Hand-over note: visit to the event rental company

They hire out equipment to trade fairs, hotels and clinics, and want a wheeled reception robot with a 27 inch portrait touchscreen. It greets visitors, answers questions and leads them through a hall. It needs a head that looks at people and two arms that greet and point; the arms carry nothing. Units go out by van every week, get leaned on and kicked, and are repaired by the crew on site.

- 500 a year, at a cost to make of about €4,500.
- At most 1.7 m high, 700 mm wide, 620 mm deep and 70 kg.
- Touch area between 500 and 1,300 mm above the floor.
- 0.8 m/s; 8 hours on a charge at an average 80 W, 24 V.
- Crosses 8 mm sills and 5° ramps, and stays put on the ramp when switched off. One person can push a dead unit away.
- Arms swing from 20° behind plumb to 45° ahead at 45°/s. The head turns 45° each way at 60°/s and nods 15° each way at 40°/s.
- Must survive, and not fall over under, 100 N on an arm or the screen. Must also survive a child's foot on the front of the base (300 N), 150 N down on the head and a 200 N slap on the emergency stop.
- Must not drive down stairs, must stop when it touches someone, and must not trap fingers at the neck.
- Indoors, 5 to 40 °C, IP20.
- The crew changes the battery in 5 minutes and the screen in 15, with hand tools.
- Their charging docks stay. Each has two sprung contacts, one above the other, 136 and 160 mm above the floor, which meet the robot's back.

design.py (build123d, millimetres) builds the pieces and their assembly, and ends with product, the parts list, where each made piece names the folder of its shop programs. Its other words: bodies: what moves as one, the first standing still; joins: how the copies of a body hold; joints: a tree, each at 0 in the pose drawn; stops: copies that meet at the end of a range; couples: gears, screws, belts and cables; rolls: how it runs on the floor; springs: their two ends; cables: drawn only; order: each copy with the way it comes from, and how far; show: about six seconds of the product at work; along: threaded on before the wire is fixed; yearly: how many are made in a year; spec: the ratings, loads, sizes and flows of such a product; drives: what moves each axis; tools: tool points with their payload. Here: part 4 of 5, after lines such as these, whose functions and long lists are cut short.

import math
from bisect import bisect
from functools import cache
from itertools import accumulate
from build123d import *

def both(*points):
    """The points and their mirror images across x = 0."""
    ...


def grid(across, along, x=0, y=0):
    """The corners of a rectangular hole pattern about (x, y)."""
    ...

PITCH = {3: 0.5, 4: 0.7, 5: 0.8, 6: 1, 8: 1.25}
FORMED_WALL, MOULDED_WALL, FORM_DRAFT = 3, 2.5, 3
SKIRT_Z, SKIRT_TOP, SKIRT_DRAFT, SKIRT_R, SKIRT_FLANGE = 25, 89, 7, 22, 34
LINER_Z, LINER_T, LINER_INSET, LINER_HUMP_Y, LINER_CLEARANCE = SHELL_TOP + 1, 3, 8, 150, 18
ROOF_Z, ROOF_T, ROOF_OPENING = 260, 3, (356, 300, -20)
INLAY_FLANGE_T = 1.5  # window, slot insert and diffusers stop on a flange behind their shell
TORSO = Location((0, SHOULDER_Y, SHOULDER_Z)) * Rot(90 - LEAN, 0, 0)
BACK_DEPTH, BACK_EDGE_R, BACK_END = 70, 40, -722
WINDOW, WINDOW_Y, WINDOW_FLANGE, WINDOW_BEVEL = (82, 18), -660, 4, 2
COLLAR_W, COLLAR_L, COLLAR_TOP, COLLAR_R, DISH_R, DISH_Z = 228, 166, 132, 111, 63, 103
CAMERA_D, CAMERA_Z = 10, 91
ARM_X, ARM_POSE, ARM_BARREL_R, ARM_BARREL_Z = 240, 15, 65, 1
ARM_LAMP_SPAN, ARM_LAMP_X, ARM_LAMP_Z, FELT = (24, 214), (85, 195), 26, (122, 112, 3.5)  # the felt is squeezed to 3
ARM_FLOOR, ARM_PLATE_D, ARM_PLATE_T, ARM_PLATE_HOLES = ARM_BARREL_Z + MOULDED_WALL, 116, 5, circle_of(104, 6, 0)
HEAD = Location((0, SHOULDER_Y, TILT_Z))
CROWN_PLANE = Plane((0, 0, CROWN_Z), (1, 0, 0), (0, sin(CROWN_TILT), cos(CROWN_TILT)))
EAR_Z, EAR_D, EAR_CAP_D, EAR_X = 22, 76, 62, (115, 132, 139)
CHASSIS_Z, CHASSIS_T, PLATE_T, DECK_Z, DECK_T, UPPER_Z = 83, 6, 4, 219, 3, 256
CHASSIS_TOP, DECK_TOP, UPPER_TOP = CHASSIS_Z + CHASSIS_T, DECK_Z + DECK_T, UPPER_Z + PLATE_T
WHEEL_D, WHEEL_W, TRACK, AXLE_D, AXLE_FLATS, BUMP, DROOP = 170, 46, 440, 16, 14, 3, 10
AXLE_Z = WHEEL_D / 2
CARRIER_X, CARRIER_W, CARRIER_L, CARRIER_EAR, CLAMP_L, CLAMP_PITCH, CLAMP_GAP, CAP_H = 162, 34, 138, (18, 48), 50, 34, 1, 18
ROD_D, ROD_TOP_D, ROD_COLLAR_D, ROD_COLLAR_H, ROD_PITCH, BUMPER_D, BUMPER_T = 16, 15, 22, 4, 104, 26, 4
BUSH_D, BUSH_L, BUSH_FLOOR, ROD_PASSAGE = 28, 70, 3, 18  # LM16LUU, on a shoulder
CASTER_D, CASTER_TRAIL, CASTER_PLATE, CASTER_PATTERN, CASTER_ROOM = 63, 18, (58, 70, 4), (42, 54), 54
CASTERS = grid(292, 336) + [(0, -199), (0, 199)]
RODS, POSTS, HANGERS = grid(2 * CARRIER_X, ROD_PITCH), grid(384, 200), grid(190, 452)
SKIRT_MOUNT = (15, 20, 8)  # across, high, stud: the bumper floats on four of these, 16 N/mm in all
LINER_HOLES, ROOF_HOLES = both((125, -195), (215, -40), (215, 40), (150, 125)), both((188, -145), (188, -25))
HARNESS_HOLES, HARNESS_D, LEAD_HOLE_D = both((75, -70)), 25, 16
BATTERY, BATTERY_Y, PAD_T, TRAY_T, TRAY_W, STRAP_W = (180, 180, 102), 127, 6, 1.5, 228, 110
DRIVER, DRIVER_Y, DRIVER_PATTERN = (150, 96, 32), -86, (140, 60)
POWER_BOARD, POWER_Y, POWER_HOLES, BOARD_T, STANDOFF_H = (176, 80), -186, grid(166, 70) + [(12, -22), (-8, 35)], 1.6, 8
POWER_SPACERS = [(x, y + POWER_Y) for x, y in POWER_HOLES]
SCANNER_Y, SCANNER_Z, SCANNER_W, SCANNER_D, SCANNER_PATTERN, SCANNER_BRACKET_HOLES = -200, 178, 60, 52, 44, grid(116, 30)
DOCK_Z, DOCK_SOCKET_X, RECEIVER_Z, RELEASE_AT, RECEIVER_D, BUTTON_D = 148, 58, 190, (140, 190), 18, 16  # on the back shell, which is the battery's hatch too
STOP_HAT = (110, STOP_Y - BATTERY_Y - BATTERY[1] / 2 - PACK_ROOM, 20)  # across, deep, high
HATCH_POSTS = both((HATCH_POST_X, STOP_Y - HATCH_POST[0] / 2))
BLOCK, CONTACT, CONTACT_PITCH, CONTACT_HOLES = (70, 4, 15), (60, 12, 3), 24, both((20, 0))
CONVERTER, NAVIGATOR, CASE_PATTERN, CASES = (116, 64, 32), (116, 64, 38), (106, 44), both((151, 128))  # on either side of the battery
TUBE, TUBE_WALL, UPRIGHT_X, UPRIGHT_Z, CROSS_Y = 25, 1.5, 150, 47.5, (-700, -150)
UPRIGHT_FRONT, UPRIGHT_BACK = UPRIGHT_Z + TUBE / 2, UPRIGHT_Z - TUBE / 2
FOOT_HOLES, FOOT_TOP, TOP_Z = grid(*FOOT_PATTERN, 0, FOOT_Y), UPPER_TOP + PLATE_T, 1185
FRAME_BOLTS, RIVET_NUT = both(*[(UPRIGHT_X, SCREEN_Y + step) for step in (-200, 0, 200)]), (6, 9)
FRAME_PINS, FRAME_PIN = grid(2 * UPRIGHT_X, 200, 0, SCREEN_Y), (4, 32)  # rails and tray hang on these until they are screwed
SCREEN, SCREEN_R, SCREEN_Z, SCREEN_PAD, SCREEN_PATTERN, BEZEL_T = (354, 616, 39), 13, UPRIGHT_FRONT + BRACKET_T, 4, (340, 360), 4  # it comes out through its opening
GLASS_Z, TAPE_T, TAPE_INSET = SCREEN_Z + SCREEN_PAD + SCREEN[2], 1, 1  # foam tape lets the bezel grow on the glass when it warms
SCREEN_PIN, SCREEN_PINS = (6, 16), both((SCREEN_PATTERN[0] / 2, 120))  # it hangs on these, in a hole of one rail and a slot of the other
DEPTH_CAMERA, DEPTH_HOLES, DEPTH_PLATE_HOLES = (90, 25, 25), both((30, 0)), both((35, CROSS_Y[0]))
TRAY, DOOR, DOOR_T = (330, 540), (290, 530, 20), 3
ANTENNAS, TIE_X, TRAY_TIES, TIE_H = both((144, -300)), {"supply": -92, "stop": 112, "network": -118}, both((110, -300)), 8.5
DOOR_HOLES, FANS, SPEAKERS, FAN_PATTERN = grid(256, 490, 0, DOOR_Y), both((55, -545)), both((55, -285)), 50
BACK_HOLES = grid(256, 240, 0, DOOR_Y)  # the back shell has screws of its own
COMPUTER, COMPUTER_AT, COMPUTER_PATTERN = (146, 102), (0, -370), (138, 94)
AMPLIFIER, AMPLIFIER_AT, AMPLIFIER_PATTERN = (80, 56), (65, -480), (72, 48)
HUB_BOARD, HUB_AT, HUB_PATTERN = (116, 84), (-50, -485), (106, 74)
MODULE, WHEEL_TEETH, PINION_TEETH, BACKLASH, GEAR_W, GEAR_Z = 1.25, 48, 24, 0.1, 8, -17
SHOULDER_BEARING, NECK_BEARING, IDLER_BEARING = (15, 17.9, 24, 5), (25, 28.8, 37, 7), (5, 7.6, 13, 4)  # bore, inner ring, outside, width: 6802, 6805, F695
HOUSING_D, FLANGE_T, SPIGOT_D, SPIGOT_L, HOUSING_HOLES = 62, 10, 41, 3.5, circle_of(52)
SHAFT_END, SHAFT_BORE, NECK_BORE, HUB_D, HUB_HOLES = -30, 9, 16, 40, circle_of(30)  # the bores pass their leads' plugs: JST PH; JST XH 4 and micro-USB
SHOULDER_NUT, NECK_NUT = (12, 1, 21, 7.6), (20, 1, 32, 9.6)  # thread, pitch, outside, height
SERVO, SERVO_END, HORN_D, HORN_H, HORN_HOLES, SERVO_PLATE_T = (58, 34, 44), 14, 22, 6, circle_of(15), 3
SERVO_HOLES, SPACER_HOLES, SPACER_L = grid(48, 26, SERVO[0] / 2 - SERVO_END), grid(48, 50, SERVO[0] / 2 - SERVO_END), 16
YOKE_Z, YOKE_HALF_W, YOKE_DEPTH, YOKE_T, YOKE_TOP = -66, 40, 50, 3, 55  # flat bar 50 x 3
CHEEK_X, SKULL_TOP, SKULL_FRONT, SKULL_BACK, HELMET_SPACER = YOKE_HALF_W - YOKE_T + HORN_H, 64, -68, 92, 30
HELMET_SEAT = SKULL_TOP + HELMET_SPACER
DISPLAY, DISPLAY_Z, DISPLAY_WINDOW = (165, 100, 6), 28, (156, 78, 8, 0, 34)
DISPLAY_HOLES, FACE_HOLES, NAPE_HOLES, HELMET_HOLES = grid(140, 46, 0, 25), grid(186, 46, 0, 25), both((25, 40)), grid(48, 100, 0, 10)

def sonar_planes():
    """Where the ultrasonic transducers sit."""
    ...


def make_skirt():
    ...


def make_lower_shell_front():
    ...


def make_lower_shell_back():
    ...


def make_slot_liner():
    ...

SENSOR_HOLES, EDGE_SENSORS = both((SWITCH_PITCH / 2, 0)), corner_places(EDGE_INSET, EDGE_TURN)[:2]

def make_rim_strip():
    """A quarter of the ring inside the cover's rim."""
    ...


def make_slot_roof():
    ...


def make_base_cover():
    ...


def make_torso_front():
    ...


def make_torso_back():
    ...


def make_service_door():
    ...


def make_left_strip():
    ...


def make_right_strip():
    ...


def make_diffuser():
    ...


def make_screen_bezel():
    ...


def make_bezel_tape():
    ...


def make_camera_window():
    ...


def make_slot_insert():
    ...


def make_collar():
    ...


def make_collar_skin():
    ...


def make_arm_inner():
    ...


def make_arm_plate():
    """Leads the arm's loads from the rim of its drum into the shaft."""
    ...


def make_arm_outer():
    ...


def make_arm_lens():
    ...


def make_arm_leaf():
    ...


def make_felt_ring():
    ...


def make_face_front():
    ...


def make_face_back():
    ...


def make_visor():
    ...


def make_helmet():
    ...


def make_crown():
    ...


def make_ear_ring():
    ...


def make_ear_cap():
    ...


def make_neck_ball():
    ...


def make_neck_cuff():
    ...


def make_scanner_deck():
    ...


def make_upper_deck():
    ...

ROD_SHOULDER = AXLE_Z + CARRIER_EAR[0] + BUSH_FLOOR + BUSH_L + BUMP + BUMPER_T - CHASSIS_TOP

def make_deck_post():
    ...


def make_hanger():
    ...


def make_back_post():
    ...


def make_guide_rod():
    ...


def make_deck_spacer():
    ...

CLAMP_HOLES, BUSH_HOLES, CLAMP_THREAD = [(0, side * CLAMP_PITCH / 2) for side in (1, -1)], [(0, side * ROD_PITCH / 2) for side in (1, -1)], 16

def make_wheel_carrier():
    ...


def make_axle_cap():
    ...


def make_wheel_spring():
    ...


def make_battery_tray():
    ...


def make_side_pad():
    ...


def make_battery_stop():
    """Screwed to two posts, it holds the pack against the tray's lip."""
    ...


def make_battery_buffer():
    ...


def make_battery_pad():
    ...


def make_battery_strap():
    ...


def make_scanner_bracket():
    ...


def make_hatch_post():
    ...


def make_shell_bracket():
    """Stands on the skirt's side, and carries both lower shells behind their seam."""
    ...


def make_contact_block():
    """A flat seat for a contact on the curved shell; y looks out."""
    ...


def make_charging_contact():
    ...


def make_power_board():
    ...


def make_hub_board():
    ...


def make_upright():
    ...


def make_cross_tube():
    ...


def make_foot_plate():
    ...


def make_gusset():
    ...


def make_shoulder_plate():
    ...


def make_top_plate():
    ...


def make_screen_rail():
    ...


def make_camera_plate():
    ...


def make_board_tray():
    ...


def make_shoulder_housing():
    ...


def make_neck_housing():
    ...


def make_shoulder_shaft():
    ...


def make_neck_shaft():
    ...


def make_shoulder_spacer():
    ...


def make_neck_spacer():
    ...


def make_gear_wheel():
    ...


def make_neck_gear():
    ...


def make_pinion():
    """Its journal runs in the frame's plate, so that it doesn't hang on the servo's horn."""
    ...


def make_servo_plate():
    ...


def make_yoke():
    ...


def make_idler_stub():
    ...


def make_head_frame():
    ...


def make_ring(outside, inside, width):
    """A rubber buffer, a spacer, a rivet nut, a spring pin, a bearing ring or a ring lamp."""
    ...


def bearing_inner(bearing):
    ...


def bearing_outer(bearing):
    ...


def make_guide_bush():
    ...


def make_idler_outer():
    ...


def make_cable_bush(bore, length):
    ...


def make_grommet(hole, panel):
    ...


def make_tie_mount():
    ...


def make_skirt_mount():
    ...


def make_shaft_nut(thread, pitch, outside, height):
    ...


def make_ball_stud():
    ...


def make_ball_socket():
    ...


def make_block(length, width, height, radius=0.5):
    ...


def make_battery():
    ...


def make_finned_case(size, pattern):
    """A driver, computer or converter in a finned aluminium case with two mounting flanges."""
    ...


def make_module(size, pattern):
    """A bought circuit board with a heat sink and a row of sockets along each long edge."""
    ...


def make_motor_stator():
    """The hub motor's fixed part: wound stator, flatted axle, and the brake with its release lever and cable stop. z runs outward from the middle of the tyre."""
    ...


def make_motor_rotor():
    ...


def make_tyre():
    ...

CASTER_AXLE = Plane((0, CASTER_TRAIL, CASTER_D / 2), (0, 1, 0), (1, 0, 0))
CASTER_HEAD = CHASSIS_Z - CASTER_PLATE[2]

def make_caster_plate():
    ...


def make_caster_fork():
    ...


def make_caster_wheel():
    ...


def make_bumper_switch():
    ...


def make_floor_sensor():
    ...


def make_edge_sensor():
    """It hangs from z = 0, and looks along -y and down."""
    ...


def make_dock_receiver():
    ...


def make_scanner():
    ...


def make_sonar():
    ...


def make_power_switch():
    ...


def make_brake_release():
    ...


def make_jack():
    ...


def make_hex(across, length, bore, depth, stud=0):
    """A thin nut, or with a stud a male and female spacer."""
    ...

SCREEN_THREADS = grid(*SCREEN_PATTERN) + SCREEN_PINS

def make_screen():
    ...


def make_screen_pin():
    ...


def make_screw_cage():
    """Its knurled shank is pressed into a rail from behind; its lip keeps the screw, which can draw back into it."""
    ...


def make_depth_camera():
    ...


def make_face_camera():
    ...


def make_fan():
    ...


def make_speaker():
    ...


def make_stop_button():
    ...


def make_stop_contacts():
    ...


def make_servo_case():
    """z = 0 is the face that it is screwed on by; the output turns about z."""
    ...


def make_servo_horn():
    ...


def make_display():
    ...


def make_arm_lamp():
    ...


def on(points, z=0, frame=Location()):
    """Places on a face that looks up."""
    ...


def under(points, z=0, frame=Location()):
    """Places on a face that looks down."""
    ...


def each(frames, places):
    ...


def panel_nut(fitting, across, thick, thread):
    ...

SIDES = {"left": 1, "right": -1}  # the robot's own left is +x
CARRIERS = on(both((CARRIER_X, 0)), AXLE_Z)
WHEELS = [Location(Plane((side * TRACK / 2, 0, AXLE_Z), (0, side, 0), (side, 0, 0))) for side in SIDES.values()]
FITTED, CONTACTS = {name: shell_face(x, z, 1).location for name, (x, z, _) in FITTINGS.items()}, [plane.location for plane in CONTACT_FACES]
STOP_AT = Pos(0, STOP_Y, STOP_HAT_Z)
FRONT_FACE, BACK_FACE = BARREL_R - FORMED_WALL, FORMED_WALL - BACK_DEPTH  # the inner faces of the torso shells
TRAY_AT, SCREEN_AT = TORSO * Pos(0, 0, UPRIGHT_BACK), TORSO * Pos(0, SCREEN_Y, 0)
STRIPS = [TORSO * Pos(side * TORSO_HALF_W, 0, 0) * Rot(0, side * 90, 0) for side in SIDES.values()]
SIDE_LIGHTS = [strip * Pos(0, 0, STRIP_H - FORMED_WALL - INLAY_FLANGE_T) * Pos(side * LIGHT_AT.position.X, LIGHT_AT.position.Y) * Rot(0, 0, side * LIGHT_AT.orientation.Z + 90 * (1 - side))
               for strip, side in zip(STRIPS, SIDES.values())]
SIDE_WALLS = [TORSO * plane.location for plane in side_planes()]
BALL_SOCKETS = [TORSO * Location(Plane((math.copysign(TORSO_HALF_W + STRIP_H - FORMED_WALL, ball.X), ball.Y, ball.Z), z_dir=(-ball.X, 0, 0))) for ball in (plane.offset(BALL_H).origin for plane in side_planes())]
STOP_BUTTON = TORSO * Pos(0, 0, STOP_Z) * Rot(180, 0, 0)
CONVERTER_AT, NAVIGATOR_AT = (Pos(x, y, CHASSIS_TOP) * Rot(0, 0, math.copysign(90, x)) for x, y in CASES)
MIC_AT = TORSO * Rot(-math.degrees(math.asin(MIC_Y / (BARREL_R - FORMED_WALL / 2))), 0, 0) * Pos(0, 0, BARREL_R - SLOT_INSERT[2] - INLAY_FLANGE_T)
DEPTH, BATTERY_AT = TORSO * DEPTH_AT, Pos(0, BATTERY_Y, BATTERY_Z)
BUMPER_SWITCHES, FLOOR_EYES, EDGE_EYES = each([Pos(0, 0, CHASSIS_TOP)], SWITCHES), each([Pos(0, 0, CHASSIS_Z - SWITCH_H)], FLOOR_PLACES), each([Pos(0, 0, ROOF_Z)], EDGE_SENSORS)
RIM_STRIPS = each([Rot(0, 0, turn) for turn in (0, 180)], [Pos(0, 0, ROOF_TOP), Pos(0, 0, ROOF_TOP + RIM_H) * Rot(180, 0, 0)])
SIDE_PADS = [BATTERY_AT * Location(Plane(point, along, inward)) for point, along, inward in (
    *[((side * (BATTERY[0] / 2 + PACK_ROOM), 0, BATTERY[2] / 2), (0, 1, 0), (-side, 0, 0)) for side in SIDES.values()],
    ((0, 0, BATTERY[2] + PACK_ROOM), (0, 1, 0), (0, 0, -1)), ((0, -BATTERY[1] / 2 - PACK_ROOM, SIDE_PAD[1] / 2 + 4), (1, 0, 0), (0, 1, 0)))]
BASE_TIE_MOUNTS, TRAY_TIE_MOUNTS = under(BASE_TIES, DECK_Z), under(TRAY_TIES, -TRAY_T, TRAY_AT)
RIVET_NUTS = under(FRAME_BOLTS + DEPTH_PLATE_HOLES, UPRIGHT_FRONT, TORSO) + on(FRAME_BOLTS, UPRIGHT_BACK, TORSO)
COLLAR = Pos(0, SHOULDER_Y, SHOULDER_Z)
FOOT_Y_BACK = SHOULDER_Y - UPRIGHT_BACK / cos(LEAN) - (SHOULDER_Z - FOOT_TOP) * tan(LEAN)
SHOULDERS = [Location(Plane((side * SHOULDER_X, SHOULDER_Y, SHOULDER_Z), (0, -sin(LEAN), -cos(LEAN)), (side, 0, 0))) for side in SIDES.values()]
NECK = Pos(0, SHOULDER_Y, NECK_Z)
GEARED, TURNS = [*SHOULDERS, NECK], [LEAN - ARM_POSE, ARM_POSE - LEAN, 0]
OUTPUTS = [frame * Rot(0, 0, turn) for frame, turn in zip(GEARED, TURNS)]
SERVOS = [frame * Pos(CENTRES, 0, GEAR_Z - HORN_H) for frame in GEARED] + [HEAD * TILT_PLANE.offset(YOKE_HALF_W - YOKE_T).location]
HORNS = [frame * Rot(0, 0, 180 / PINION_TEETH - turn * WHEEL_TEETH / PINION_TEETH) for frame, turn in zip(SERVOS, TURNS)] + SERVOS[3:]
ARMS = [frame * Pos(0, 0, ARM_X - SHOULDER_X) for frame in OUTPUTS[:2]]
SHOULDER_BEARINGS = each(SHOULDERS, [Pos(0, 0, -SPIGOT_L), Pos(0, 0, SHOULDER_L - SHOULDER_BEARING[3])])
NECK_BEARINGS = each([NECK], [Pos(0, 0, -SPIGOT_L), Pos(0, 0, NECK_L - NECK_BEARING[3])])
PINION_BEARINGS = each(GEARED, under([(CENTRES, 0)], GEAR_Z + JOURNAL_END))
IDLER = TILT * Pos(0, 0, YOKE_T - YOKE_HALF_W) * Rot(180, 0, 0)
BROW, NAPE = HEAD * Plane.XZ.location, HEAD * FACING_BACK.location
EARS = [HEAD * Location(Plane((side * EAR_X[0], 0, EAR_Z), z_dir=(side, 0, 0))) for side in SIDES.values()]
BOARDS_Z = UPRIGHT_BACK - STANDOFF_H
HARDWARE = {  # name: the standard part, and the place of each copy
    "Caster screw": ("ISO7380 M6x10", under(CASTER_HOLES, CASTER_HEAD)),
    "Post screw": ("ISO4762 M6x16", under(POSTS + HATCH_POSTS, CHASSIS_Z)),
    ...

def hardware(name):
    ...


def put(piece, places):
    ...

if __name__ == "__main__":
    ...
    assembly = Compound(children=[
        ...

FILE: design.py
        *put(make_deck_post(), on(POSTS, CHASSIS_TOP)),  # Deck post
        *put(make_guide_rod(), on(RODS, CHASSIS_TOP)),  # Guide rod
        *put(make_hanger(), on(HANGERS, SKIRT_Z + FORMED_WALL)),  # Skirt hanger
        *put(make_skirt_mount(), on(HANGERS, CHASSIS_Z - SKIRT_MOUNT[1])),  # Skirt mount
        *put(make_ring(BUMPER_D, ROD_D, BUMPER_T), on(RODS, CHASSIS_TOP)),  # Lower buffer
        *put(make_ring(BUMPER_D, ROD_D, BUMPER_T), on(RODS, CHASSIS_TOP + ROD_SHOULDER - BUMPER_T)),  # Upper buffer
        *put(make_wheel_spring(), on(RODS, AXLE_Z + CARRIER_EAR[1])),  # Wheel spring
        *put(make_wheel_carrier(), CARRIERS),  # Wheel carrier
        *put(make_axle_cap(), CARRIERS),  # Axle cap
        *put(make_guide_bush(), each(CARRIERS, on(BUSH_HOLES, CARRIER_EAR[0] + BUSH_FLOOR))),  # Guide bush
        *put(make_motor_stator(), WHEELS),  # Hub motor stator
        *put(make_motor_rotor(), WHEELS),  # Hub motor rotor
        *put(make_tyre(), WHEELS),  # Tyre
        *put(make_caster_plate(), on(CASTERS)),  # Caster plate
        *put(make_caster_fork(), on(CASTERS)),  # Caster fork
        *put(make_caster_wheel(), each(on(CASTERS), [CASTER_AXLE.location])),  # Caster wheel
        Pos(0, BATTERY_Y, CHASSIS_TOP) * make_battery_tray(),  # Battery tray-1
        Pos(0, BATTERY_Y, CHASSIS_TOP + TRAY_T) * make_battery_pad(),  # Battery pad-1
        BATTERY_AT * make_battery(),  # Battery-1
        *put(make_side_pad(), SIDE_PADS),  # Side pad
        STOP_AT * make_battery_stop(),  # Battery stop-1
        STOP_AT * Pos(0, -STOP_HAT[1], 0) * Plane.XZ.location * make_battery_buffer(),  # Battery buffer-1
        Pos(0, BATTERY_Y, CHASSIS_TOP + TRAY_T) * make_battery_strap(),  # Battery strap-1
        Pos(0, DRIVER_Y, CHASSIS_TOP) * make_finned_case(DRIVER, DRIVER_PATTERN),  # Motor driver-1
        NAVIGATOR_AT * make_finned_case(NAVIGATOR, CASE_PATTERN),  # Navigation computer-1
        CONVERTER_AT * make_finned_case(CONVERTER, CASE_PATTERN),  # Converter-1
        *put(make_hex(5.5, STANDOFF_H, 3, 5.5, 5), under(POWER_SPACERS, CHASSIS_TOP + STANDOFF_H)),  # Board spacer
        Pos(0, POWER_Y, CHASSIS_TOP + STANDOFF_H) * make_power_board(),  # Power board-1
        *put(make_bumper_switch(), BUMPER_SWITCHES),  # Bumper switch
        *put(make_floor_sensor(), FLOOR_EYES),  # Floor sensor
        *put(make_hatch_post(), on(HATCH_POSTS, CHASSIS_TOP)),  # Hatch post
        FITTED["receiver"] * make_dock_receiver(),  # Dock receiver-1
        panel_nut("receiver", 24, 4, RECEIVER_D),  # Receiver nut-1
        *put(make_contact_block(), each(CONTACTS, [Pos(0, BLOCK[2] / 2) * Plane.XZ.location])),  # Contact block
        *put(make_charging_contact(), each(CONTACTS, [Pos(0, 0, BLOCK[1])])),  # Charging contact
        FITTED["switch"] * make_power_switch(),  # Power switch-1
        FITTED["release"] * make_brake_release(),  # Brake release-1
        *[panel_nut(fitting, 19, 3, BUTTON_D) for fitting in ("switch", "release")],  # Panel nut
        FITTED["socket"] * make_jack(),  # Charging socket-1
        panel_nut("socket", 11, 2, 8),  # Socket nut-1
        Pos(0, 0, DECK_Z) * make_scanner_deck(),  # Scanner deck-1
        *put(make_grommet(HARNESS_D, DECK_T), on(HARNESS_HOLES, DECK_Z)),  # Harness grommet
        Pos(0, SCANNER_Y, SCANNER_Z) * make_scanner_bracket(),  # Scanner bracket-1
        Pos(0, SCANNER_Y, SCANNER_Z) * make_scanner(),  # Laser scanner-1
        Location() * make_skirt(),  # Skirt-1
        *put(make_shell_bracket(), [Location(), Rot(0, 0, 180)]),  # Shell bracket
        *put(make_ring(9, 4.3, LINER_Z - DECK_TOP), on(LINER_HOLES, DECK_TOP)),  # Liner spacer
        Location() * make_lower_shell_front(),  # Lower shell front-1
        Location() * make_lower_shell_back(),  # Lower shell back-1
        *put(make_sonar(), [plane.location for plane in sonar_planes()]),  # Ultrasonic transducer
        Pos(0, 0, LINER_Z) * make_slot_liner(),  # Slot liner-1
        *put(make_deck_spacer(), on(POSTS, DECK_TOP)),  # Deck spacer
        Pos(0, 0, UPPER_Z) * make_upper_deck(),  # Upper deck-1
        Pos(0, 0, ROOF_Z) * make_slot_roof(),  # Slot roof-1
        *put(make_edge_sensor(), EDGE_EYES),  # Edge sensor
        Location() * make_base_cover(),  # Base cover-1
        *put(make_rim_strip(), RIM_STRIPS),  # Rim strip
        Pos(0, 0, UPPER_TOP) * make_foot_plate(),  # Foot plate-1
        *put(make_upright(), on(both((UPRIGHT_X, 0)), UPRIGHT_Z, TORSO)),  # Upright
        *put(make_cross_tube(), on([(0, y) for y in CROSS_Y], UPRIGHT_Z, TORSO)),  # Cross tube
        *put(make_ring(RIVET_NUT[0], 4, RIVET_NUT[1]), RIVET_NUTS),  # Rivet nut
        *put(make_ring(FRAME_PIN[0], 2.4, FRAME_PIN[1]), on(FRAME_PINS, UPRIGHT_Z - FRAME_PIN[1] / 2, TORSO)),  # Frame pin
        *put(make_gusset(), [Pos(x - PLATE_T / 2, FOOT_Y_BACK, FOOT_TOP) * Plane.YZ.location for x, _ in both((UPRIGHT_X, 0))]),  # Gusset
        *put(make_shoulder_plate(), [SHOULDERS[0] * Pos(0, 0, -PLATE_T), SHOULDERS[1] * Rot(180, 0, 0)]),  # Shoulder plate
        NECK * Pos(0, 0, -PLATE_T) * make_top_plate(),  # Top plate-1
        *put(make_tie_mount(), under([(x, CROSS_Y[0]) for x in TIE_X.values()], 0, TRAY_AT) + TRAY_TIE_MOUNTS + BASE_TIE_MOUNTS),  # Tie mount
        *put(make_screen_rail(), [SCREEN_AT, SCREEN_AT * Rot(0, 0, 180)]),  # Screen rail
        SCREEN_AT * Pos(0, 0, SCREEN_Z) * make_screen(),  # Touchscreen-1
        *put(make_screen_pin(), under(SCREEN_PINS, SCREEN_Z, SCREEN_AT)),  # Screen pin
        *put(make_screw_cage(), under(grid(*SCREEN_PATTERN), UPRIGHT_FRONT, SCREEN_AT)),  # Screw cage
        TORSO * make_camera_plate(),  # Camera plate-1
        DEPTH * make_depth_camera(),  # Depth camera-1
        TRAY_AT * make_board_tray(),  # Board tray-1
        *put(make_module(COMPUTER, COMPUTER_PATTERN), under([COMPUTER_AT], BOARDS_Z, TORSO)),  # Application computer
        *put(make_module(AMPLIFIER, AMPLIFIER_PATTERN), under([AMPLIFIER_AT], BOARDS_Z, TORSO)),  # Voice board
        *put(make_hub_board(), under([HUB_AT], BOARDS_Z, TORSO)),  # Hub board
        *put(make_back_post(), on(DOOR_HOLES + BACK_HOLES, BACK_FACE, TORSO)),  # Back post
        TORSO * make_torso_front(),  # Torso front-1
        *put(make_ball_stud(), SIDE_WALLS),  # Ball stud
        SCREEN_AT * Pos(0, 0, GLASS_Z) * make_bezel_tape(),  # Bezel tape-1
        SCREEN_AT * Pos(0, 0, GLASS_Z + TAPE_T) * make_screen_bezel(),  # Screen bezel-1
        TORSO * Pos(0, WINDOW_Y, FRONT_FACE - INLAY_FLANGE_T) * make_camera_window(),  # Camera window-1
        MIC_AT * make_slot_insert(),  # Slot insert-1
        MIC_AT * Pos(0, 0, -8) * make_block(100, 7, 8),  # Microphone bar-1
        TORSO * make_torso_back(),  # Torso back-1
        STOP_BUTTON * make_stop_button(),  # Stop button-1
        STOP_BUTTON * Pos(0, 0, -FORMED_WALL) * make_stop_contacts(),  # Stop contacts-1
        *put(make_block(16, 60, 1), on(ANTENNAS, BACK_FACE, TORSO)),  # Antenna
        TORSO * Pos(0, 0, -BACK_DEPTH - DOOR_T) * make_service_door(),  # Service door-1
        *put(make_fan(), on(FANS, -BACK_DEPTH, TORSO)),  # Fan
        *put(make_speaker(), on(SPEAKERS, -BACK_DEPTH, TORSO)),  # Speaker
        STRIPS[0] * make_left_strip(),  # Left side strip-1
        STRIPS[1] * make_right_strip(),  # Right side strip-1
        *put(make_ball_socket(), BALL_SOCKETS),  # Ball socket
        *put(make_diffuser(), SIDE_LIGHTS),  # Side diffuser
        *put(make_block(580, 8, 2), each(SIDE_LIGHTS, [Pos(0, 0, -2)])),  # Side lamp
        *put(make_felt_ring(), each(ARMS, [Pos(0, 0, ARM_BARREL_Z - FELT[2])])),  # Felt ring
        COLLAR * make_collar(),  # Collar-1
        COLLAR * make_collar_skin(),  # Collar skin-1
        COLLAR * Plane.XZ.location * Pos(0, CAMERA_Z, COLLAR_L / 2 - 1.5) * make_face_camera(),  # Face camera-1
        *put(make_shoulder_housing(), SHOULDERS),  # Shoulder housing
        *put(bearing_outer(SHOULDER_BEARING), SHOULDER_BEARINGS),  # Shoulder bearing outer ring
        *put(bearing_inner(SHOULDER_BEARING), SHOULDER_BEARINGS),  # Shoulder bearing inner ring
        *put(make_shoulder_shaft(), OUTPUTS[:2]),  # Shoulder shaft
        NECK * make_neck_housing(),  # Neck housing-1
        *put(bearing_outer(NECK_BEARING), NECK_BEARINGS),  # Neck bearing outer ring
        *put(bearing_inner(NECK_BEARING), NECK_BEARINGS),  # Neck bearing inner ring
        NECK * make_neck_shaft(),  # Neck shaft-1
        *put(make_shoulder_spacer(), each(OUTPUTS[:2], [Pos(0, 0, SHOULDER_BEARING[3] - SPIGOT_L)])),  # Shoulder spacer
        NECK * Pos(0, 0, NECK_BEARING[3] - SPIGOT_L) * make_neck_spacer(),  # Neck spacer-1
        *put(make_gear_wheel(), OUTPUTS[:2]),  # Gear wheel
        NECK * make_neck_gear(),  # Neck gear-1
        *put(make_shaft_nut(*SHOULDER_NUT), each(OUTPUTS[:2], [Pos(0, 0, GEAR_Z - SHOULDER_NUT[3])])),  # Shoulder nut
        NECK * Pos(0, 0, GEAR_Z - NECK_NUT[3]) * make_shaft_nut(*NECK_NUT),  # Neck nut-1
        *put(make_idler_outer(), PINION_BEARINGS),  # Pinion bearing outer ring
        *put(bearing_inner(IDLER_BEARING), PINION_BEARINGS),  # Pinion bearing inner ring
        *put(make_pinion(), each(HORNS[:3], [Pos(0, 0, HORN_H)])),  # Pinion
        *put(make_servo_case(), SERVOS),  # Servo case
        *put(make_servo_horn(), HORNS),  # Servo horn
        *put(make_servo_plate(), SERVOS[:3]),  # Servo plate
        *put(make_hex(7, SPACER_L, 4, 10, 4), each(SERVOS[:3], on(SPACER_HOLES, SERVO_PLATE_T))),  # Servo spacer
        *put(make_arm_inner(), ARMS),  # Arm inner half
        *put(make_arm_plate(), each(ARMS, [Pos(0, 0, ARM_FLOOR)])),  # Arm plate
        *put(make_arm_outer(), ARMS),  # Arm outer half
        *put(make_arm_lens(), ARMS),  # Arm lens
        *put(make_arm_leaf(), ARMS),  # Arm leaf
        *put(make_arm_lamp(), each(ARMS, [Pos(0, 0, ARM_LAMP_Z)])),  # Arm lamp
        HEAD * make_neck_ball(),  # Neck ball-1
        HEAD * make_neck_cuff(),  # Neck cuff-1
        HEAD * make_yoke(),  # Yoke-1
        *put(make_cable_bush(SHAFT_BORE, ARM_PLATE_T), each(ARMS, [Pos(0, 0, ARM_FLOOR + ARM_PLATE_T)])),  # Cable bush
        HEAD * Pos(0, 0, YOKE_Z + YOKE_T) * make_cable_bush(NECK_BORE, YOKE_T),  # Neck bush-1
        IDLER * make_idler_outer(),  # Idler bearing outer ring-1
        IDLER * bearing_inner(IDLER_BEARING),  # Idler bearing inner ring-1
        IDLER * Pos(0, 0, -1) * make_idler_stub(),  # Idler stub-1
        HEAD * make_head_frame(),  # Head frame-1
        BROW * Pos(0, DISPLAY_Z, -SKULL_FRONT) * make_display(),  # Eye display-1
        HEAD * make_face_front(),  # Face front-1
        HEAD * make_face_back(),  # Face back-1
        HEAD * make_visor(),  # Visor-1
        *put(make_ear_ring(), EARS),  # Ear ring
        *put(make_ear_cap(), each(EARS, [Pos(0, 0, 13)])),  # Ear cap
        *put(make_ring(EAR_D - 8, EAR_CAP_D - 10, 2), each(EARS, [Pos(0, 0, -2)])),  # Ear lamp
        *put(make_hex(5.5, HELMET_SPACER, 3, 8, 5), under(HELMET_HOLES, HELMET_SEAT, HEAD)),  # Helmet spacer
        HEAD * make_helmet(),  # Helmet-1
        HEAD * CROWN_PLANE.location * make_crown(),  # Crown-1
        *hardware("Caster screw"),  # Caster screw
        *hardware("Post screw"),  # Post screw
        *hardware("Rod screw"),  # Rod screw
        *hardware("Hanger screw"),  # Hanger screw
        *hardware("Clamp screw"),  # Clamp screw
        *hardware("Strap screw"),  # Strap screw
        *hardware("Driver screw"),  # Driver screw
        *hardware("Power board screw"),  # Power board screw
        *hardware("Switch screw"),  # Switch screw
        *hardware("Stop screw"),  # Stop screw
        *hardware("Contact screw"),  # Contact screw
        *hardware("Contact nut"),  # Contact nut
        *hardware("Scanner screw"),  # Scanner screw
        *hardware("Deck clinch nut"),  # Deck clinch nut
        *hardware("Bracket washer"),  # Bracket washer
        *hardware("Bracket screw"),  # Bracket screw
        *hardware("Liner screw"),  # Liner screw
        *hardware("Shell clinch nut"),  # Shell clinch nut
        *hardware("Shell screw"),  # Shell screw
        *hardware("Deck bolt"),  # Deck bolt
        *hardware("Foot dowel"),  # Foot dowel
        *hardware("Foot bolt"),  # Foot bolt
        *hardware("Foot nut"),  # Foot nut
        *hardware("Case screw"),  # Case screw
        *hardware("Roof screw"),  # Roof screw
        *hardware("Rim screw"),  # Rim screw
        *hardware("Edge sensor screw"),  # Edge sensor screw
        *hardware("Rail bolt"),  # Rail bolt
        *hardware("Tray screw"),  # Tray screw
        *hardware("Rail clinch nut"),  # Rail clinch nut
        *hardware("Screen screw"),  # Screen screw
        *hardware("Camera screw"),  # Camera screw
        *hardware("Camera bolt"),  # Camera bolt
        *hardware("Tray standoff"),  # Tray standoff
        *hardware("Board screw"),  # Board screw
        *hardware("Back post screw"),  # Back post screw
        *hardware("Back screw"),  # Back screw
        *hardware("Door screw"),  # Door screw
        *hardware("Fan screw"),  # Fan screw
        *hardware("Speaker screw"),  # Speaker screw
        *hardware("Door nut"),  # Door nut

        *hardware("Housing screw"),  # Housing screw
        *hardware("Stop pin"),  # Stop pin
        *hardware("Servo screw"),  # Servo screw
        *hardware("Pinion screw"),  # Pinion screw
        *hardware("Spacer screw"),  # Spacer screw
        *hardware("Strip screw"),  # Strip screw
        *hardware("Collar screw"),  # Collar screw
        *hardware("Arm screw"),  # Arm screw
        *hardware("Lamp screw"),  # Lamp screw
        *hardware("Plate screw"),  # Plate screw
        *hardware("Hub screw"),  # Hub screw
        *hardware("Yoke screw"),  # Yoke screw
        *hardware("Yoke dowel"),  # Yoke dowel
        *hardware("Neck screw"),  # Neck screw
        *hardware("Tilt screw"),  # Tilt screw
        *hardware("Cheek clinch nut"),  # Cheek clinch nut
        *hardware("Tilt stop screw"),  # Tilt stop screw
        *hardware("Head clinch nut"),  # Head clinch nut
        *hardware("Display screw"),  # Display screw
        *hardware("Face screw"),  # Face screw
        *hardware("Nape screw"),  # Nape screw
        *hardware("Helmet screw"),  # Helmet screw
    ])


# ---------------------------------------------------------------- the product

WHITE, SILVER, BLACK, DARK, BLUE = "#f4f5f7 paint", "#b4b7bc paint", "#101012 plastic", "dark grey paint", "#3d6bff plastic"
STEEL, TURNED, SHEET_ALU, BAR_ALU = "mild steel S235", "free-cutting steel 11SMnPb30", "aluminium 5052-H32", "aluminium 6061-T6"
MADE = {  # name: material, finish
    "Chassis plate": (STEEL, DARK), "Deck post": (BAR_ALU, "aluminium"), "Guide rod": ("steel C45", "blackened steel"), "Skirt hanger": (BAR_ALU, "aluminium"),
    "Wheel spring": ("spring steel", "blackened steel"), "Wheel carrier": (BAR_ALU, "aluminium"), "Axle cap": (BAR_ALU, "aluminium"),
    "Battery tray": ("steel DC01", "zinc steel"), "Battery pad": ("foam", BLACK), "Battery strap": ("steel DC01", "zinc steel"), "Power board": ("FR4", "green plastic"),
    "Contact block": ("acetal (POM)", BLACK), "Charging contact": ("copper", "nickel"),
    "Scanner deck": (SHEET_ALU, "aluminium"), "Scanner bracket": ("steel DC01", "zinc steel"), "Skirt": ("ABS", SILVER), "Lower shell front": ("ABS", WHITE),
    "Slot liner": ("ABS", BLACK), "Deck spacer": (BAR_ALU, "black anodised aluminium"), "Upper deck": (STEEL, "black paint"), "Slot roof": ("ABS", BLACK), "Base cover": ("ABS", WHITE),
    "Foot plate": (STEEL, DARK), "Upright": (STEEL, DARK), "Cross tube": (STEEL, DARK), "Gusset": (STEEL, DARK), "Shoulder plate": (STEEL, DARK), "Top plate": (STEEL, DARK),
    "Screen rail": ("steel DC01", "zinc steel"), "Camera plate": ("steel DC01", "zinc steel"), "Board tray": ("steel DC01", "zinc steel"), "Hub board": ("FR4", "green plastic"), "Back post": (BAR_ALU, "aluminium"),
    "Torso front": ("ABS", WHITE), "Screen bezel": ("acrylic", "white plastic"), "Camera window": ("acrylic", BLACK), "Slot insert": ("acrylic", BLACK),
    "Torso back": ("ABS", WHITE), "Service door": ("ABS", WHITE), "Left side strip": ("ABS", SILVER), "Right side strip": ("ABS", SILVER), "Side diffuser": ("acrylic", BLUE),
    "Felt ring": ("felt", "grey felt"), "Collar": ("ABS", SILVER), "Shoulder housing": (BAR_ALU, "aluminium"), "Shoulder shaft": ("steel C45", "blackened steel"),
    "Neck housing": (BAR_ALU, "aluminium"), "Neck shaft": ("aluminium 7075-T6", "aluminium"), "Neck gear": ("brass C360", "brass"),
    "Gear wheel": ("steel C45", "blackened steel"), "Pinion": ("steel C45", "blackened steel"), "Servo plate": (SHEET_ALU, "aluminium"),
    "Arm inner half": ("ABS", WHITE), "Arm outer half": ("ABS", WHITE), "Arm lens": ("acrylic", BLUE), "Arm leaf": ("ABS", SILVER),
    "Neck ball": ("ABS", WHITE), "Yoke": (STEEL, "zinc steel"), "Idler stub": (TURNED, "blackened steel"), "Head frame": (SHEET_ALU, "aluminium"),
    "Face front": ("ABS", WHITE), "Face back": ("ABS", WHITE), "Visor": ("acrylic", BLACK), "Ear ring": ("acrylic", BLUE), "Ear cap": ("ABS", SILVER),
    "Helmet": ("ABS", WHITE), "Crown": ("ABS", "#85888e paint"), "Shell bracket": ("steel DC01", "zinc steel"), "Lower shell back": ("ABS", WHITE),
    "Shoulder spacer": (TURNED, "blackened steel"), "Neck spacer": (BAR_ALU, "aluminium"), "Arm plate": (SHEET_ALU, "aluminium"),
    "Hatch post": (BAR_ALU, "aluminium"), "Side pad": ("foam", BLACK), "Battery buffer": ("foam", BLACK), "Battery stop": ("steel DC01", "zinc steel"),
    "Rim strip": ("ABS", BLACK), "Neck cuff": ("TPE", "#e6e7ea plastic"), "Collar skin": ("TPE", "#b4b7bc plastic"), "Bezel tape": ("foam", "white plastic"),
}


def tapped(points, size, start, end, male=False, pitch=None):
    """The threads of a bought part, along its z."""
    return [{"male": male, "d": size, "pitch": pitch or PITCH[size], "from": [x, y, start], "to": [x, y, end]} for x, y in points]


def bought(name, material, finish, grams, *threads):
    return {"bought": name, "material": material, "finish": finish, "grams": grams, **({"threads": sum(threads, [])} if threads else {})}


HUB_MOTOR, CASTER = "hub servo motor 6.5 inch 24 V 150 W, 5 N m rated, with Hall sensors, 1024-line encoder and a spring-applied brake of 4 N m, 24 V 6 W, with release lever", "swivel caster 63 mm, polyurethane tread, 60 kg"
SERVO_UNIT, STOP_UNIT, IDLER_UNIT = "bus servo 12 V 24 W, steel gearbox, 2 N m rated, torque limit set to 4 N m, 12-bit encoder", "emergency stop button 22 mm, latching, 2 NC contacts 24 V 3 A", "flanged ball bearing F695ZZ"
CAPTIVE_UNIT, CENTRE = "floating captive panel screw M4 x 10 in a press-in retainer", [(0, 0)]
BOUGHT = {
    "Lower buffer": bought("rubber buffer washer 16 x 26 x 4", "rubber NR", "black rubber", 1), "Upper buffer": bought("rubber buffer washer 16 x 26 x 4", "rubber NR", "black rubber", 1),
    "Lead grommet": bought("open grommet for a 16 mm hole in 6 mm", "rubber NR", "black rubber", 2), "Harness grommet": bought("open grommet for a 25 mm hole in 3 mm", "rubber NR", "black rubber", 3),
    "Tie mount": bought("self-adhesive tie mount 19 x 19 with its cable tie", "PA6", "white plastic", 1),
    "Ball stud": bought("ball stud 6 mm, M4", "steel", "zinc steel", 6, tapped(CENTRE, 4, 0, -8, True)), "Ball socket": bought("self-adhesive slit panel clip for a 6 mm ball stud", "PC", BLACK, 1),
    "Stop pin": bought("hardened dowel pin ISO 8734, 6 m6 x 26", "hardened steel", "steel", 6), "Frame pin": bought("spring pin ISO 8752, 4 x 32", "spring steel", "blackened steel", 2),
    "Strip screw": bought("flanged button head screw ISO 7380-2, M3 x 10", "steel", "zinc steel", 1, tapped(CENTRE, 3, 0, -10, True)),
    "Rivet nut": bought("knurled flush rivet nut M4 for a 6 mm hole", "steel", "zinc steel", 1, tapped(CENTRE, 4, 0, RIVET_NUT[1])),
    "Shoulder nut": bought("self-locking shaft nut GUK M12 x 1", "steel", "zinc steel", 11, tapped(CENTRE, SHOULDER_NUT[0], 0, SHOULDER_NUT[3], pitch=SHOULDER_NUT[1])),
    "Neck nut": bought("self-locking shaft nut GUK M20 x 1", "steel", "zinc steel", 28, tapped(CENTRE, NECK_NUT[0], 0, NECK_NUT[3], pitch=NECK_NUT[1])),
    "Skirt mount": bought("rubber bobbin 15 x 20, 40 Shore A, M4 male and female", "rubber NR", "black rubber", 8, tapped(CENTRE, 4, 0, -SKIRT_MOUNT[2], True), tapped(CENTRE, 4, SKIRT_MOUNT[1], SKIRT_MOUNT[1] - 6)),
    "Liner spacer": bought("nylon spacer 4.3 x 9 x 5", "PA6", "white plastic", 0.3),
    "Guide bush": bought("linear ball bushing LM16LUU, 16 x 28 x 70", "steel", "steel", 145),
    "Hub motor stator": bought(HUB_MOTOR, "steel", "steel", 1950), "Hub motor rotor": bought(HUB_MOTOR, "aluminium", "aluminium", 1000), "Tyre": bought(HUB_MOTOR, "rubber", "black rubber", 400),
    "Caster plate": bought(CASTER, "steel", "zinc steel", 150), "Caster fork": bought(CASTER, "steel", "zinc steel", 110), "Caster wheel": bought(CASTER, "PA6", "grey plastic", 70),
    "Battery": bought("lithium battery pack 24 V 30 Ah with protection board and thermistor", "PVC", "#1f62c4 plastic", 4800),
    "Motor driver": bought("dual servo motor driver 24 V 2 x 15 A, CAN, with stop and enable inputs and two brake outputs of 0.5 A", "aluminium", "black anodised aluminium", 430),
    "Board spacer": bought("hex spacer M3 x 8, male and female", "brass", "brass", 2, tapped(CENTRE, 3, 0, 5.5), tapped(CENTRE, 3, STANDOFF_H, STANDOFF_H + 5, True)),
    "Brake release": bought("quarter-turn release knob with two Bowden cables, M16 x 1", "zinc", BLACK, 40, tapped(CENTRE, BUTTON_D, 0, -10, True, 1)),
    "Bumper switch": bought("plunger micro switch 24 V 3 A, normally closed, 8 mm overtravel", "PA6", BLACK, 8),
    "Floor sensor": bought("infrared cliff sensor 5 V, open collector", "PC", BLACK, 5),
    "Edge sensor": bought("time-of-flight distance sensor 5 V, 2 m, 100 Hz, with a switching output", "PC", BLACK, 6, tapped(SENSOR_HOLES, 3, 0, -6)),
    "Dock receiver": bought("infrared dock receiver with a 2 m rangefinder, 5 V, M18 x 1", "PC", BLACK, 12, tapped(CENTRE, RECEIVER_D, 0, -10, True, 1)),
    "Receiver nut": bought("panel nut M18 x 1", "PA6", BLACK, 1, tapped(CENTRE, RECEIVER_D, 0, 4, pitch=1)),
    "Power switch": bought("latching push-button switch 24 V 3 A, M16 x 1", "brass", "nickel", 12, tapped(CENTRE, BUTTON_D, 0, -10, True, 1)), "Charging socket": {"bought": "JACK 5.5x2.1"},
    "Panel nut": bought("panel nut M16 x 1", "brass", "nickel", 3, tapped(CENTRE, BUTTON_D, 0, 3, pitch=1)),
    "Socket nut": bought("panel nut M8 x 1", "brass", "nickel", 1, tapped(CENTRE, 8, 0, 2, pitch=1)),
    "Laser scanner": bought("2D laser scanner 12 V 3 W, 25 m", "PC", BLACK, 220, tapped(grid(SCANNER_PATTERN, SCANNER_PATTERN), 3, 0, 9)),
    "Ultrasonic transducer": bought("ultrasonic range sensor 40 kHz 5 V with its own driver, in a barbed rubber sleeve", "rubber", "black rubber", 6),
    "Navigation computer": bought("navigation computer 12 V 10 W with motion controller and inertial sensor", "aluminium", "black anodised aluminium", 420),
    "Converter": bought("DC converter 24 V to 12 V 15 A", "aluminium", "aluminium", 300),
    "Touchscreen": bought("open-frame touch monitor 27 inch 12 V 25 W", "glass", "#10194a plastic", 5600, tapped(SCREEN_THREADS, 4, 0, 10)),
    "Screen pin": bought("screw-in locating pin 6 x 16, M4", "steel", "zinc steel", 4, tapped(CENTRE, 4, 0, -8, True)),
    "Screen screw": bought(CAPTIVE_UNIT, "steel", "zinc steel", 2, tapped(CENTRE, 4, 0, -10, True)), "Screw cage": bought(CAPTIVE_UNIT, "steel", "zinc steel", 4),
    "Depth camera": bought("depth camera 5 V 2 W, USB", "PC", BLACK, 80, tapped(DEPTH_HOLES, 3, 0, 8)),
    "Application computer": bought("single-board computer 12 V 8 W with heat sink", "FR4", "#14532d plastic", 190),
    "Voice board": bought("voice and amplifier board 12 V 2 x 5 W", "FR4", "#1c3f94 plastic", 55),
    "Microphone bar": bought("linear array of four microphones 5 V, rubber mounted", "rubber", "black rubber", 10),
    "Stop button": bought(STOP_UNIT, "PA6", "#c0281e plastic", 25, tapped(CENTRE, 22, 0, -14, True, 1.5)), "Stop contacts": bought(STOP_UNIT, "PA6", BLACK, 35, tapped(CENTRE, 22, 0, -13, pitch=1.5)),
    "Antenna": bought("self-adhesive Wi-Fi antenna", "FR4", BLACK, 3),
    "Fan": bought("fan 60 x 15, 12 V 1 W", "PA6", BLACK, 32),
    "Speaker": bought("loudspeaker 57 mm, 4 ohm 5 W", "steel", "blackened steel", 110),
    "Side lamp": bought("blue LED strip 580 mm, 12 V 2 W, self-adhesive", "FR4", "white plastic", 12),
    "Face camera": bought("camera module 2 megapixel 5 V 1 W, USB", "PC", BLACK, 4),
    "Shoulder bearing outer ring": {"bought": "BEARING 6802"}, "Shoulder bearing inner ring": {"bought": "BEARING 6802"},
    "Neck bearing outer ring": {"bought": "BEARING 6805"}, "Neck bearing inner ring": {"bought": "BEARING 6805"},
    "Idler bearing outer ring": bought(IDLER_UNIT, "steel", "steel", 2), "Idler bearing inner ring": bought(IDLER_UNIT, "steel", "steel", 1),
    "Pinion bearing outer ring": bought(IDLER_UNIT, "steel", "steel", 2), "Pinion bearing inner ring": bought(IDLER_UNIT, "steel", "steel", 1),
    "Servo case": bought(SERVO_UNIT, "aluminium", "black anodised aluminium", 155, tapped(SERVO_HOLES, 3, 0, -7)), "Servo horn": bought(SERVO_UNIT, "aluminium", "aluminium", 10, tapped(HORN_HOLES, 3, HORN_H, 0.3)),
    "Servo spacer": bought("hex spacer M4 x 16, male and female", "steel", "zinc steel", 5, tapped(CENTRE, 4, 0, 10), tapped(CENTRE, 4, SPACER_L, SPACER_L + 4, True)),
    "Helmet spacer": bought("hex spacer M3 x 30, male and female", "brass", "brass", 6, tapped(CENTRE, 3, 0, 8), tapped(CENTRE, 3, HELMET_SPACER, HELMET_SPACER + 5, True)),
    "Cable bush": bought("rubber sleeve grommet for a 12 mm hole", "rubber NR", "black rubber", 1), "Neck bush": bought("rubber sleeve grommet for a 19 mm hole", "rubber NR", "black rubber", 1),
    "Arm lamp": bought("blue LED bar 190 mm, 12 V 1 W", "FR4", "white plastic", 6), "Ear lamp": bought("blue LED ring 68 mm, 12 V 0.5 W", "FR4", "white plastic", 5),
    "Eye display": bought("LCD 7 inch 5 V 2 W with driver", "glass", "#0b2a3c plastic", 190, tapped([(x, z - DISPLAY_Z) for x, z in DISPLAY_HOLES], 3, 0, 4)),
}


def copies(name, *numbers):
    """Names of copies: those with these numbers, or all copies of a piece of hardware."""
    return [f"{name}-{k}" for k in numbers or range(1, len(HARDWARE[name][1]) + 1)]


def batch(name, k, size):
    """The k-th set of so many copies."""
    return copies(name, *range((k - 1) * size + 1, k * size + 1))


def numbered(k, *names):
    return [f"{name}-{k}" for name in names]


def pairs(how, firsts, seconds):
    """Joins of each copy to its partner, or of all to the one."""
    return [[a, b, how] for a, b in zip(firsts, seconds * len(firsts) if len(seconds) == 1 else seconds)]


def spot(frame, x=0, y=0, z=0):
    return [round(v, 2) for v in (frame * Pos(x, y, z)).position]


def way(frame, x=0, y=0, z=1):
    return [round(v, 5) for v in (frame * Pos(x, y, z)).position - frame.position]


def step(names, source=None, travel=30, **more):
    return {"put": [names] if isinstance(names, str) else names, **({"from": source, "travel": travel} if source else {}), **more}


def fasten(name, k=1, size=None, reached_from=None, past=0):
    """The step that drives the k-th set of a piece of hardware along its own axis; inside the frame it is first brought in from one side."""
    standard, places = HARDWARE[name]
    size = size or len(places)
    axis, travel = way(places[(k - 1) * size]), 8 + past + float(standard.partition("x")[2] or 6)
    if reached_from:
        return step(batch(name, k, size), path=[[travel * v for v in axis], [150 * v for v in reached_from]])
    return step(batch(name, k, size), axis, travel)


def group(name, steps, source=None, travel=30, **more):
    return [{"group": name, "steps": steps}, step("@" + name, source, travel, **more)]


UP, DOWN, FORWARD, BACKWARD, LEFT, RIGHT = [0, 0, 1], [0, 0, -1], [0, -1, 0], [0, 1, 0], [1, 0, 0], [-1, 0, 0]
OUT, IN, ALONG = way(TORSO), way(TORSO, z=-1), way(TORSO, 0, 1, 0)
AXES = ("left shoulder", "right shoulder", "head pan")
RATIO = WHEEL_TEETH / PINION_TEETH


def gear_set(k):
    """Gear wheel, nut and bearing spacer of one geared axis."""
    return numbered(k, "Gear wheel", "Shoulder nut", "Shoulder spacer") if k < 3 else numbered(1, "Neck gear", "Neck nut", "Neck spacer")


bodies, joints, joins = {"base": []}, [], []
for k, (name, side) in enumerate(SIDES.items(), 1):
    bodies[f"{name} carrier"] = numbered(k, "Wheel carrier", "Axle cap", "Hub motor stator") + batch("Guide bush", k, 2) + batch("Clamp screw", k, 2)
    bodies[f"{name} wheel"] = numbered(k, "Hub motor rotor", "Tyre")
    bodies[f"{name} arm"] = (numbered(k, "Shoulder shaft", "Arm plate", "Cable bush", "Arm inner half", "Arm outer half", "Arm lens", "Arm leaf", "Arm lamp", "Felt ring") + gear_set(k)
                             + batch("Shoulder bearing inner ring", k, 2) + batch("Arm screw", k, 3) + batch("Lamp screw", k, 2) + batch("Plate screw", k, 6) + batch("Hub screw", k, 4))
    joints += [{"name": f"{name} suspension", "type": "slide", "on": "base", "moves": f"{name} carrier", "at": spot(CARRIERS[k - 1]), "axis": UP, "range": [-DROOP, BUMP]},
               {"name": f"{name} wheel", "type": "hinge", "on": f"{name} carrier", "moves": f"{name} wheel", "at": spot(WHEELS[k - 1]), "axis": LEFT},
               {"name": f"{name} shoulder", "type": "hinge", "on": "base", "moves": f"{name} arm", "at": spot(SHOULDERS[k - 1]), "axis": RIGHT, "range": [-20 - ARM_POSE, 45 - ARM_POSE]}]
    joins += (pairs("press", batch("Guide bush", k, 2), [f"Wheel carrier-{k}"]) + pairs("clamp", numbered(k, "Wheel carrier", "Axle cap"), [f"Hub motor stator-{k}"])
              + pairs("press", batch("Shoulder bearing outer ring", k, 2) + [f"Stop pin-{k}"], [f"Shoulder housing-{k}"]) + pairs("press", batch("Shoulder bearing inner ring", k, 2), [f"Shoulder shaft-{k}"])
              + pairs("glue", numbered(k, "Arm lens", "Arm leaf", "Felt ring", "Side lamp", "Ear cap", "Ear lamp"), numbered(k, "Arm outer half", "Arm lens", "Arm inner half", "Side diffuser", "Ear ring", "Ear ring"))
              + pairs("glue", [f"Side diffuser-{k}", *batch("Ball socket", k, 3)], [f"{name.title()} side strip-1"]) + pairs("snap", batch("Ball socket", k, 3), batch("Ball stud", k, 3))
              + pairs("press", numbered(k, "Foot dowel", "Cable bush", "Yoke dowel"), ["Upper deck-1", f"Arm plate-{k}", "Neck shaft-1"])
              + pairs("glue", numbered(k, "Ear ring", "Antenna"), ["Face front-1", "Torso back-1"]) + pairs("press", batch("Rail clinch nut", k, 3) + copies("Screw cage", k, k + 2), [f"Screen rail-{k}"])
              + pairs("weld", ["Foot plate-1", "Top plate-1", "Cross tube-1", "Cross tube-2", *numbered(k, "Gusset", "Shoulder plate")], [f"Upright-{k}"]) + [[f"Gusset-{k}", "Foot plate-1", "weld"]]  # MAG fillets
              + pairs("crimp", copies("Rivet nut", *range(k, 15, 2)), [f"Upright-{k}"] * 3 + ["Cross tube-1"] + [f"Upright-{k}"] * 3) + pairs("press", copies("Frame pin", k, k + 2), [f"Upright-{k}"])
              + pairs("press", batch("Shell clinch nut", k, 4) + batch("Shell clinch nut", k + 2, 4), [f"Shell bracket-{k}"]))
for k, (x, y) in enumerate(CASTERS, 1):
    bodies[f"caster fork {k}"], bodies[f"caster wheel {k}"] = [f"Caster fork-{k}"], [f"Caster wheel-{k}"]
    joints += [{"name": f"caster swivel {k}", "type": "hinge", "on": "base", "moves": f"caster fork {k}", "at": [x, y, CASTER_HEAD], "axis": UP},
               {"name": f"caster wheel {k}", "type": "hinge", "on": f"caster fork {k}", "moves": f"caster wheel {k}", "at": [x, y + CASTER_TRAIL, CASTER_D / 2], "axis": LEFT}]
for k in range(1, len(RODS) + 1):
    joins += pairs("glue", numbered(k, "Lower buffer", "Upper buffer"), ["Chassis plate-1", f"Guide rod-{k}"])
for k, name in enumerate(AXES, 1):
    bodies[f"{name} pinion"] = numbered(k, "Servo horn", "Pinion", "Pinion bearing inner ring") + batch("Pinion screw", k, 4)
    joins += pairs("press", numbered(k, "Pinion bearing outer ring", "Pinion bearing inner ring"), [f"Shoulder plate-{k}" if k < 3 else "Top plate-1", f"Pinion-{k}"])
    joints += [{"name": f"{name} servo", "type": "hinge", "on": "base", "moves": f"{name} pinion", "at": spot(SERVOS[k - 1]), "axis": RIGHT if k < 3 else UP}]
bodies["neck"] = (numbered(1, "Neck shaft", "Neck bush", "Neck ball", "Neck cuff", "Yoke", "Idler bearing outer ring") + gear_set(3) + ["Servo case-4"]
                  + copies("Neck bearing inner ring", 1, 2) + copies("Yoke screw") + copies("Yoke dowel") + copies("Neck screw") + batch("Servo screw", 4, 4))
bodies["head"] = (numbered(1, "Head frame", "Idler stub", "Idler bearing inner ring", "Eye display", "Face front", "Face back", "Visor", "Helmet", "Crown") + ["Servo horn-4"] + batch("Helmet spacer", 1, 4)
                  + [copy for k in (1, 2) for copy in numbered(k, "Ear ring", "Ear cap", "Ear lamp")]
                  + [copy for name in ("Tilt screw", "Tilt stop screw", "Cheek clinch nut", "Head clinch nut", "Display screw", "Face screw", "Nape screw", "Helmet screw") for copy in copies(name)])
joints += [{"name": "head pan", "type": "hinge", "on": "base", "moves": "neck", "at": spot(NECK), "axis": UP, "range": [-45, 45]},
           {"name": "head tilt", "type": "hinge", "on": "neck", "moves": "head", "at": spot(HEAD), "axis": LEFT, "range": [-15, 15]}]
joins += (pairs("press", copies("Neck bearing outer ring", 1, 2) + ["Stop pin-3"], ["Neck housing-1"]) + pairs("press", copies("Neck bearing inner ring", 1, 2), ["Neck shaft-1"])
          + pairs("press", ["Idler bearing outer ring-1", "Neck bush-1", "Idler bearing inner ring-1"], numbered(1, "Yoke", "Yoke", "Idler stub"))
          + pairs("press", copies("Head clinch nut") + copies("Cheek clinch nut"), ["Head frame-1"]) + pairs("press", copies("Deck clinch nut"), ["Scanner deck-1"])
          + pairs("press", copies("Tray standoff"), ["Board tray-1"]) + pairs("press", batch("Ultrasonic transducer", 1, 6), ["Lower shell front-1"]) + [["Neck cuff-1", "Neck ball-1", "press"]]
          + pairs("glue", numbered(1, "Bezel tape", "Screen bezel", "Camera window", "Slot insert"), numbered(1, "Touchscreen", "Bezel tape", "Torso front", "Torso front")) + pairs("glue", batch("Tie mount", 1, 9), ["Cross tube-1"] * 3 + ["Board tray-1"] * 2 + ["Scanner deck-1"] * 4)
          + pairs("glue", batch("Side pad", 1, 4) + ["Battery buffer-1"], ["Battery strap-1"] * 3 + ["Battery tray-1", "Battery stop-1"]) + pairs("glue", batch("Rim strip", 1, 4), ["Base cover-1"])
          + pairs("glue", numbered(1, "Battery pad", "Microphone bar", "Face camera", "Collar skin", "Visor", "Crown"), numbered(1, "Battery tray", "Slot insert", "Collar", "Collar", "Face front", "Helmet")))


def wheel_steps(k):
    """One drive wheel in its carrier, then its springs and guide rods; the bushes line the rods up before their screws are tightened."""
    rods = copies("Guide rod", k, k + 2)
    return [*group(f"wheel unit {k}", [step(f"Wheel carrier-{k}"), step(batch("Guide bush", k, 2), UP, 50), step(numbered(k, "Hub motor stator", "Hub motor rotor", "Tyre"), DOWN, 120),
                                       step(f"Axle cap-{k}", DOWN), fasten("Clamp screw", k, 2)], UP, 200),
            step(copies("Wheel spring", k, k + 2), UP, 50),
            *[item for rod in rods for item in group(rod.lower(), [step(rod), step(rod.replace("Guide rod", "Upper buffer"), DOWN, 100)], UP, 150)]]


def geared_steps(k):
    """Bearing unit, gear and servo of one geared axis. The pinion's bearing places the servo before its plate is screwed."""
    out, inward, kind = way(GEARED[k - 1]), way(GEARED[k - 1], z=-1), "Shoulder" if k < 3 else "Neck"
    gear, nut, spacer = gear_set(k)
    unit = k if k < 3 else 1
    bearings = [numbered(n, f"{kind} bearing outer ring", f"{kind} bearing inner ring") for n in (2 * unit - 1, 2 * unit)]
    return [*group(f"{AXES[k - 1]} bearings", [step(f"{kind} housing-{unit}"), step(f"Stop pin-{k}", inward), step(bearings[0], inward), step(spacer, out, 80), step(bearings[1], out), step(f"{kind} shaft-{unit}", out, 130)], out, 40),
            fasten("Housing screw", k, 4, IN), step(numbered(k, "Pinion bearing outer ring", "Pinion bearing inner ring"), inward), step(gear, inward), step(nut, inward), step(batch("Servo spacer", k, 4), inward),
            *group(f"{AXES[k - 1]} servo", [step(f"Servo plate-{k}"), step(numbered(k, "Servo case", "Servo horn"), inward), fasten("Servo screw", k, 4), step(f"Pinion-{k}", out), fasten("Pinion screw", k, 4)], inward),
            fasten("Spacer screw", k, 4, IN, SERVO[2])]


def side_steps(k, name):
    """The sockets go on their balls first, and stick to the strip where it meets them. Then the arm; its lamp is plugged in through the lens, and the leaf hides plug and screws."""
    out, inward = way(SHOULDERS[k - 1]), way(SHOULDERS[k - 1], z=-1)
    return [step(batch("Ball socket", k, 3), out), *group(f"{name} strip", [step(f"{name.title()} side strip-1"), step(f"Side diffuser-{k}", inward, 50), step(f"Side lamp-{k}", inward, 50)], out, 60), fasten("Strip screw", k, 4),
            *group(f"{name} arm", [step(f"Arm inner half-{k}"), step(f"Arm plate-{k}", out, 50), fasten("Plate screw", k, 6), step(f"Cable bush-{k}", out), step(f"Arm lamp-{k}", out), fasten("Lamp screw", k, 2),
                                   step(f"Arm outer half-{k}", out, 60), fasten("Arm screw", k, 3), step(f"Arm lens-{k}", out), step(f"Felt ring-{k}", inward)], out, 40),
            fasten("Hub screw", k, 4, past=45), step(f"Arm leaf-{k}", out)]


def swung_in(y, z, angle, lift):
    """A torso shell is dropped into the base cover with its top held away, and then swung upright."""
    return {"turn": {"at": spot(TORSO, 0, y, z), "axis": LEFT, "angle": angle}, "path": [[lift * v for v in way(TORSO * Rot(angle * 1.1, 0, 0), 0, 1, 0)], [0, math.copysign(300, -angle), 0]]}


order = [
    step("Chassis plate-1"), step(batch("Lead grommet", 1, 4), UP), step(batch("Deck post", 1, 4) + batch("Hatch post", 1, 2), UP), fasten("Post screw"),
    step(batch("Skirt mount", 1, 4), DOWN), fasten("Hanger screw", 1, 4), step(batch("Skirt hanger", 1, 4), DOWN),
    *[step(numbered(k, "Caster plate", "Caster fork", "Caster wheel"), DOWN) for k in range(1, len(CASTERS) + 1)], fasten("Caster screw"),
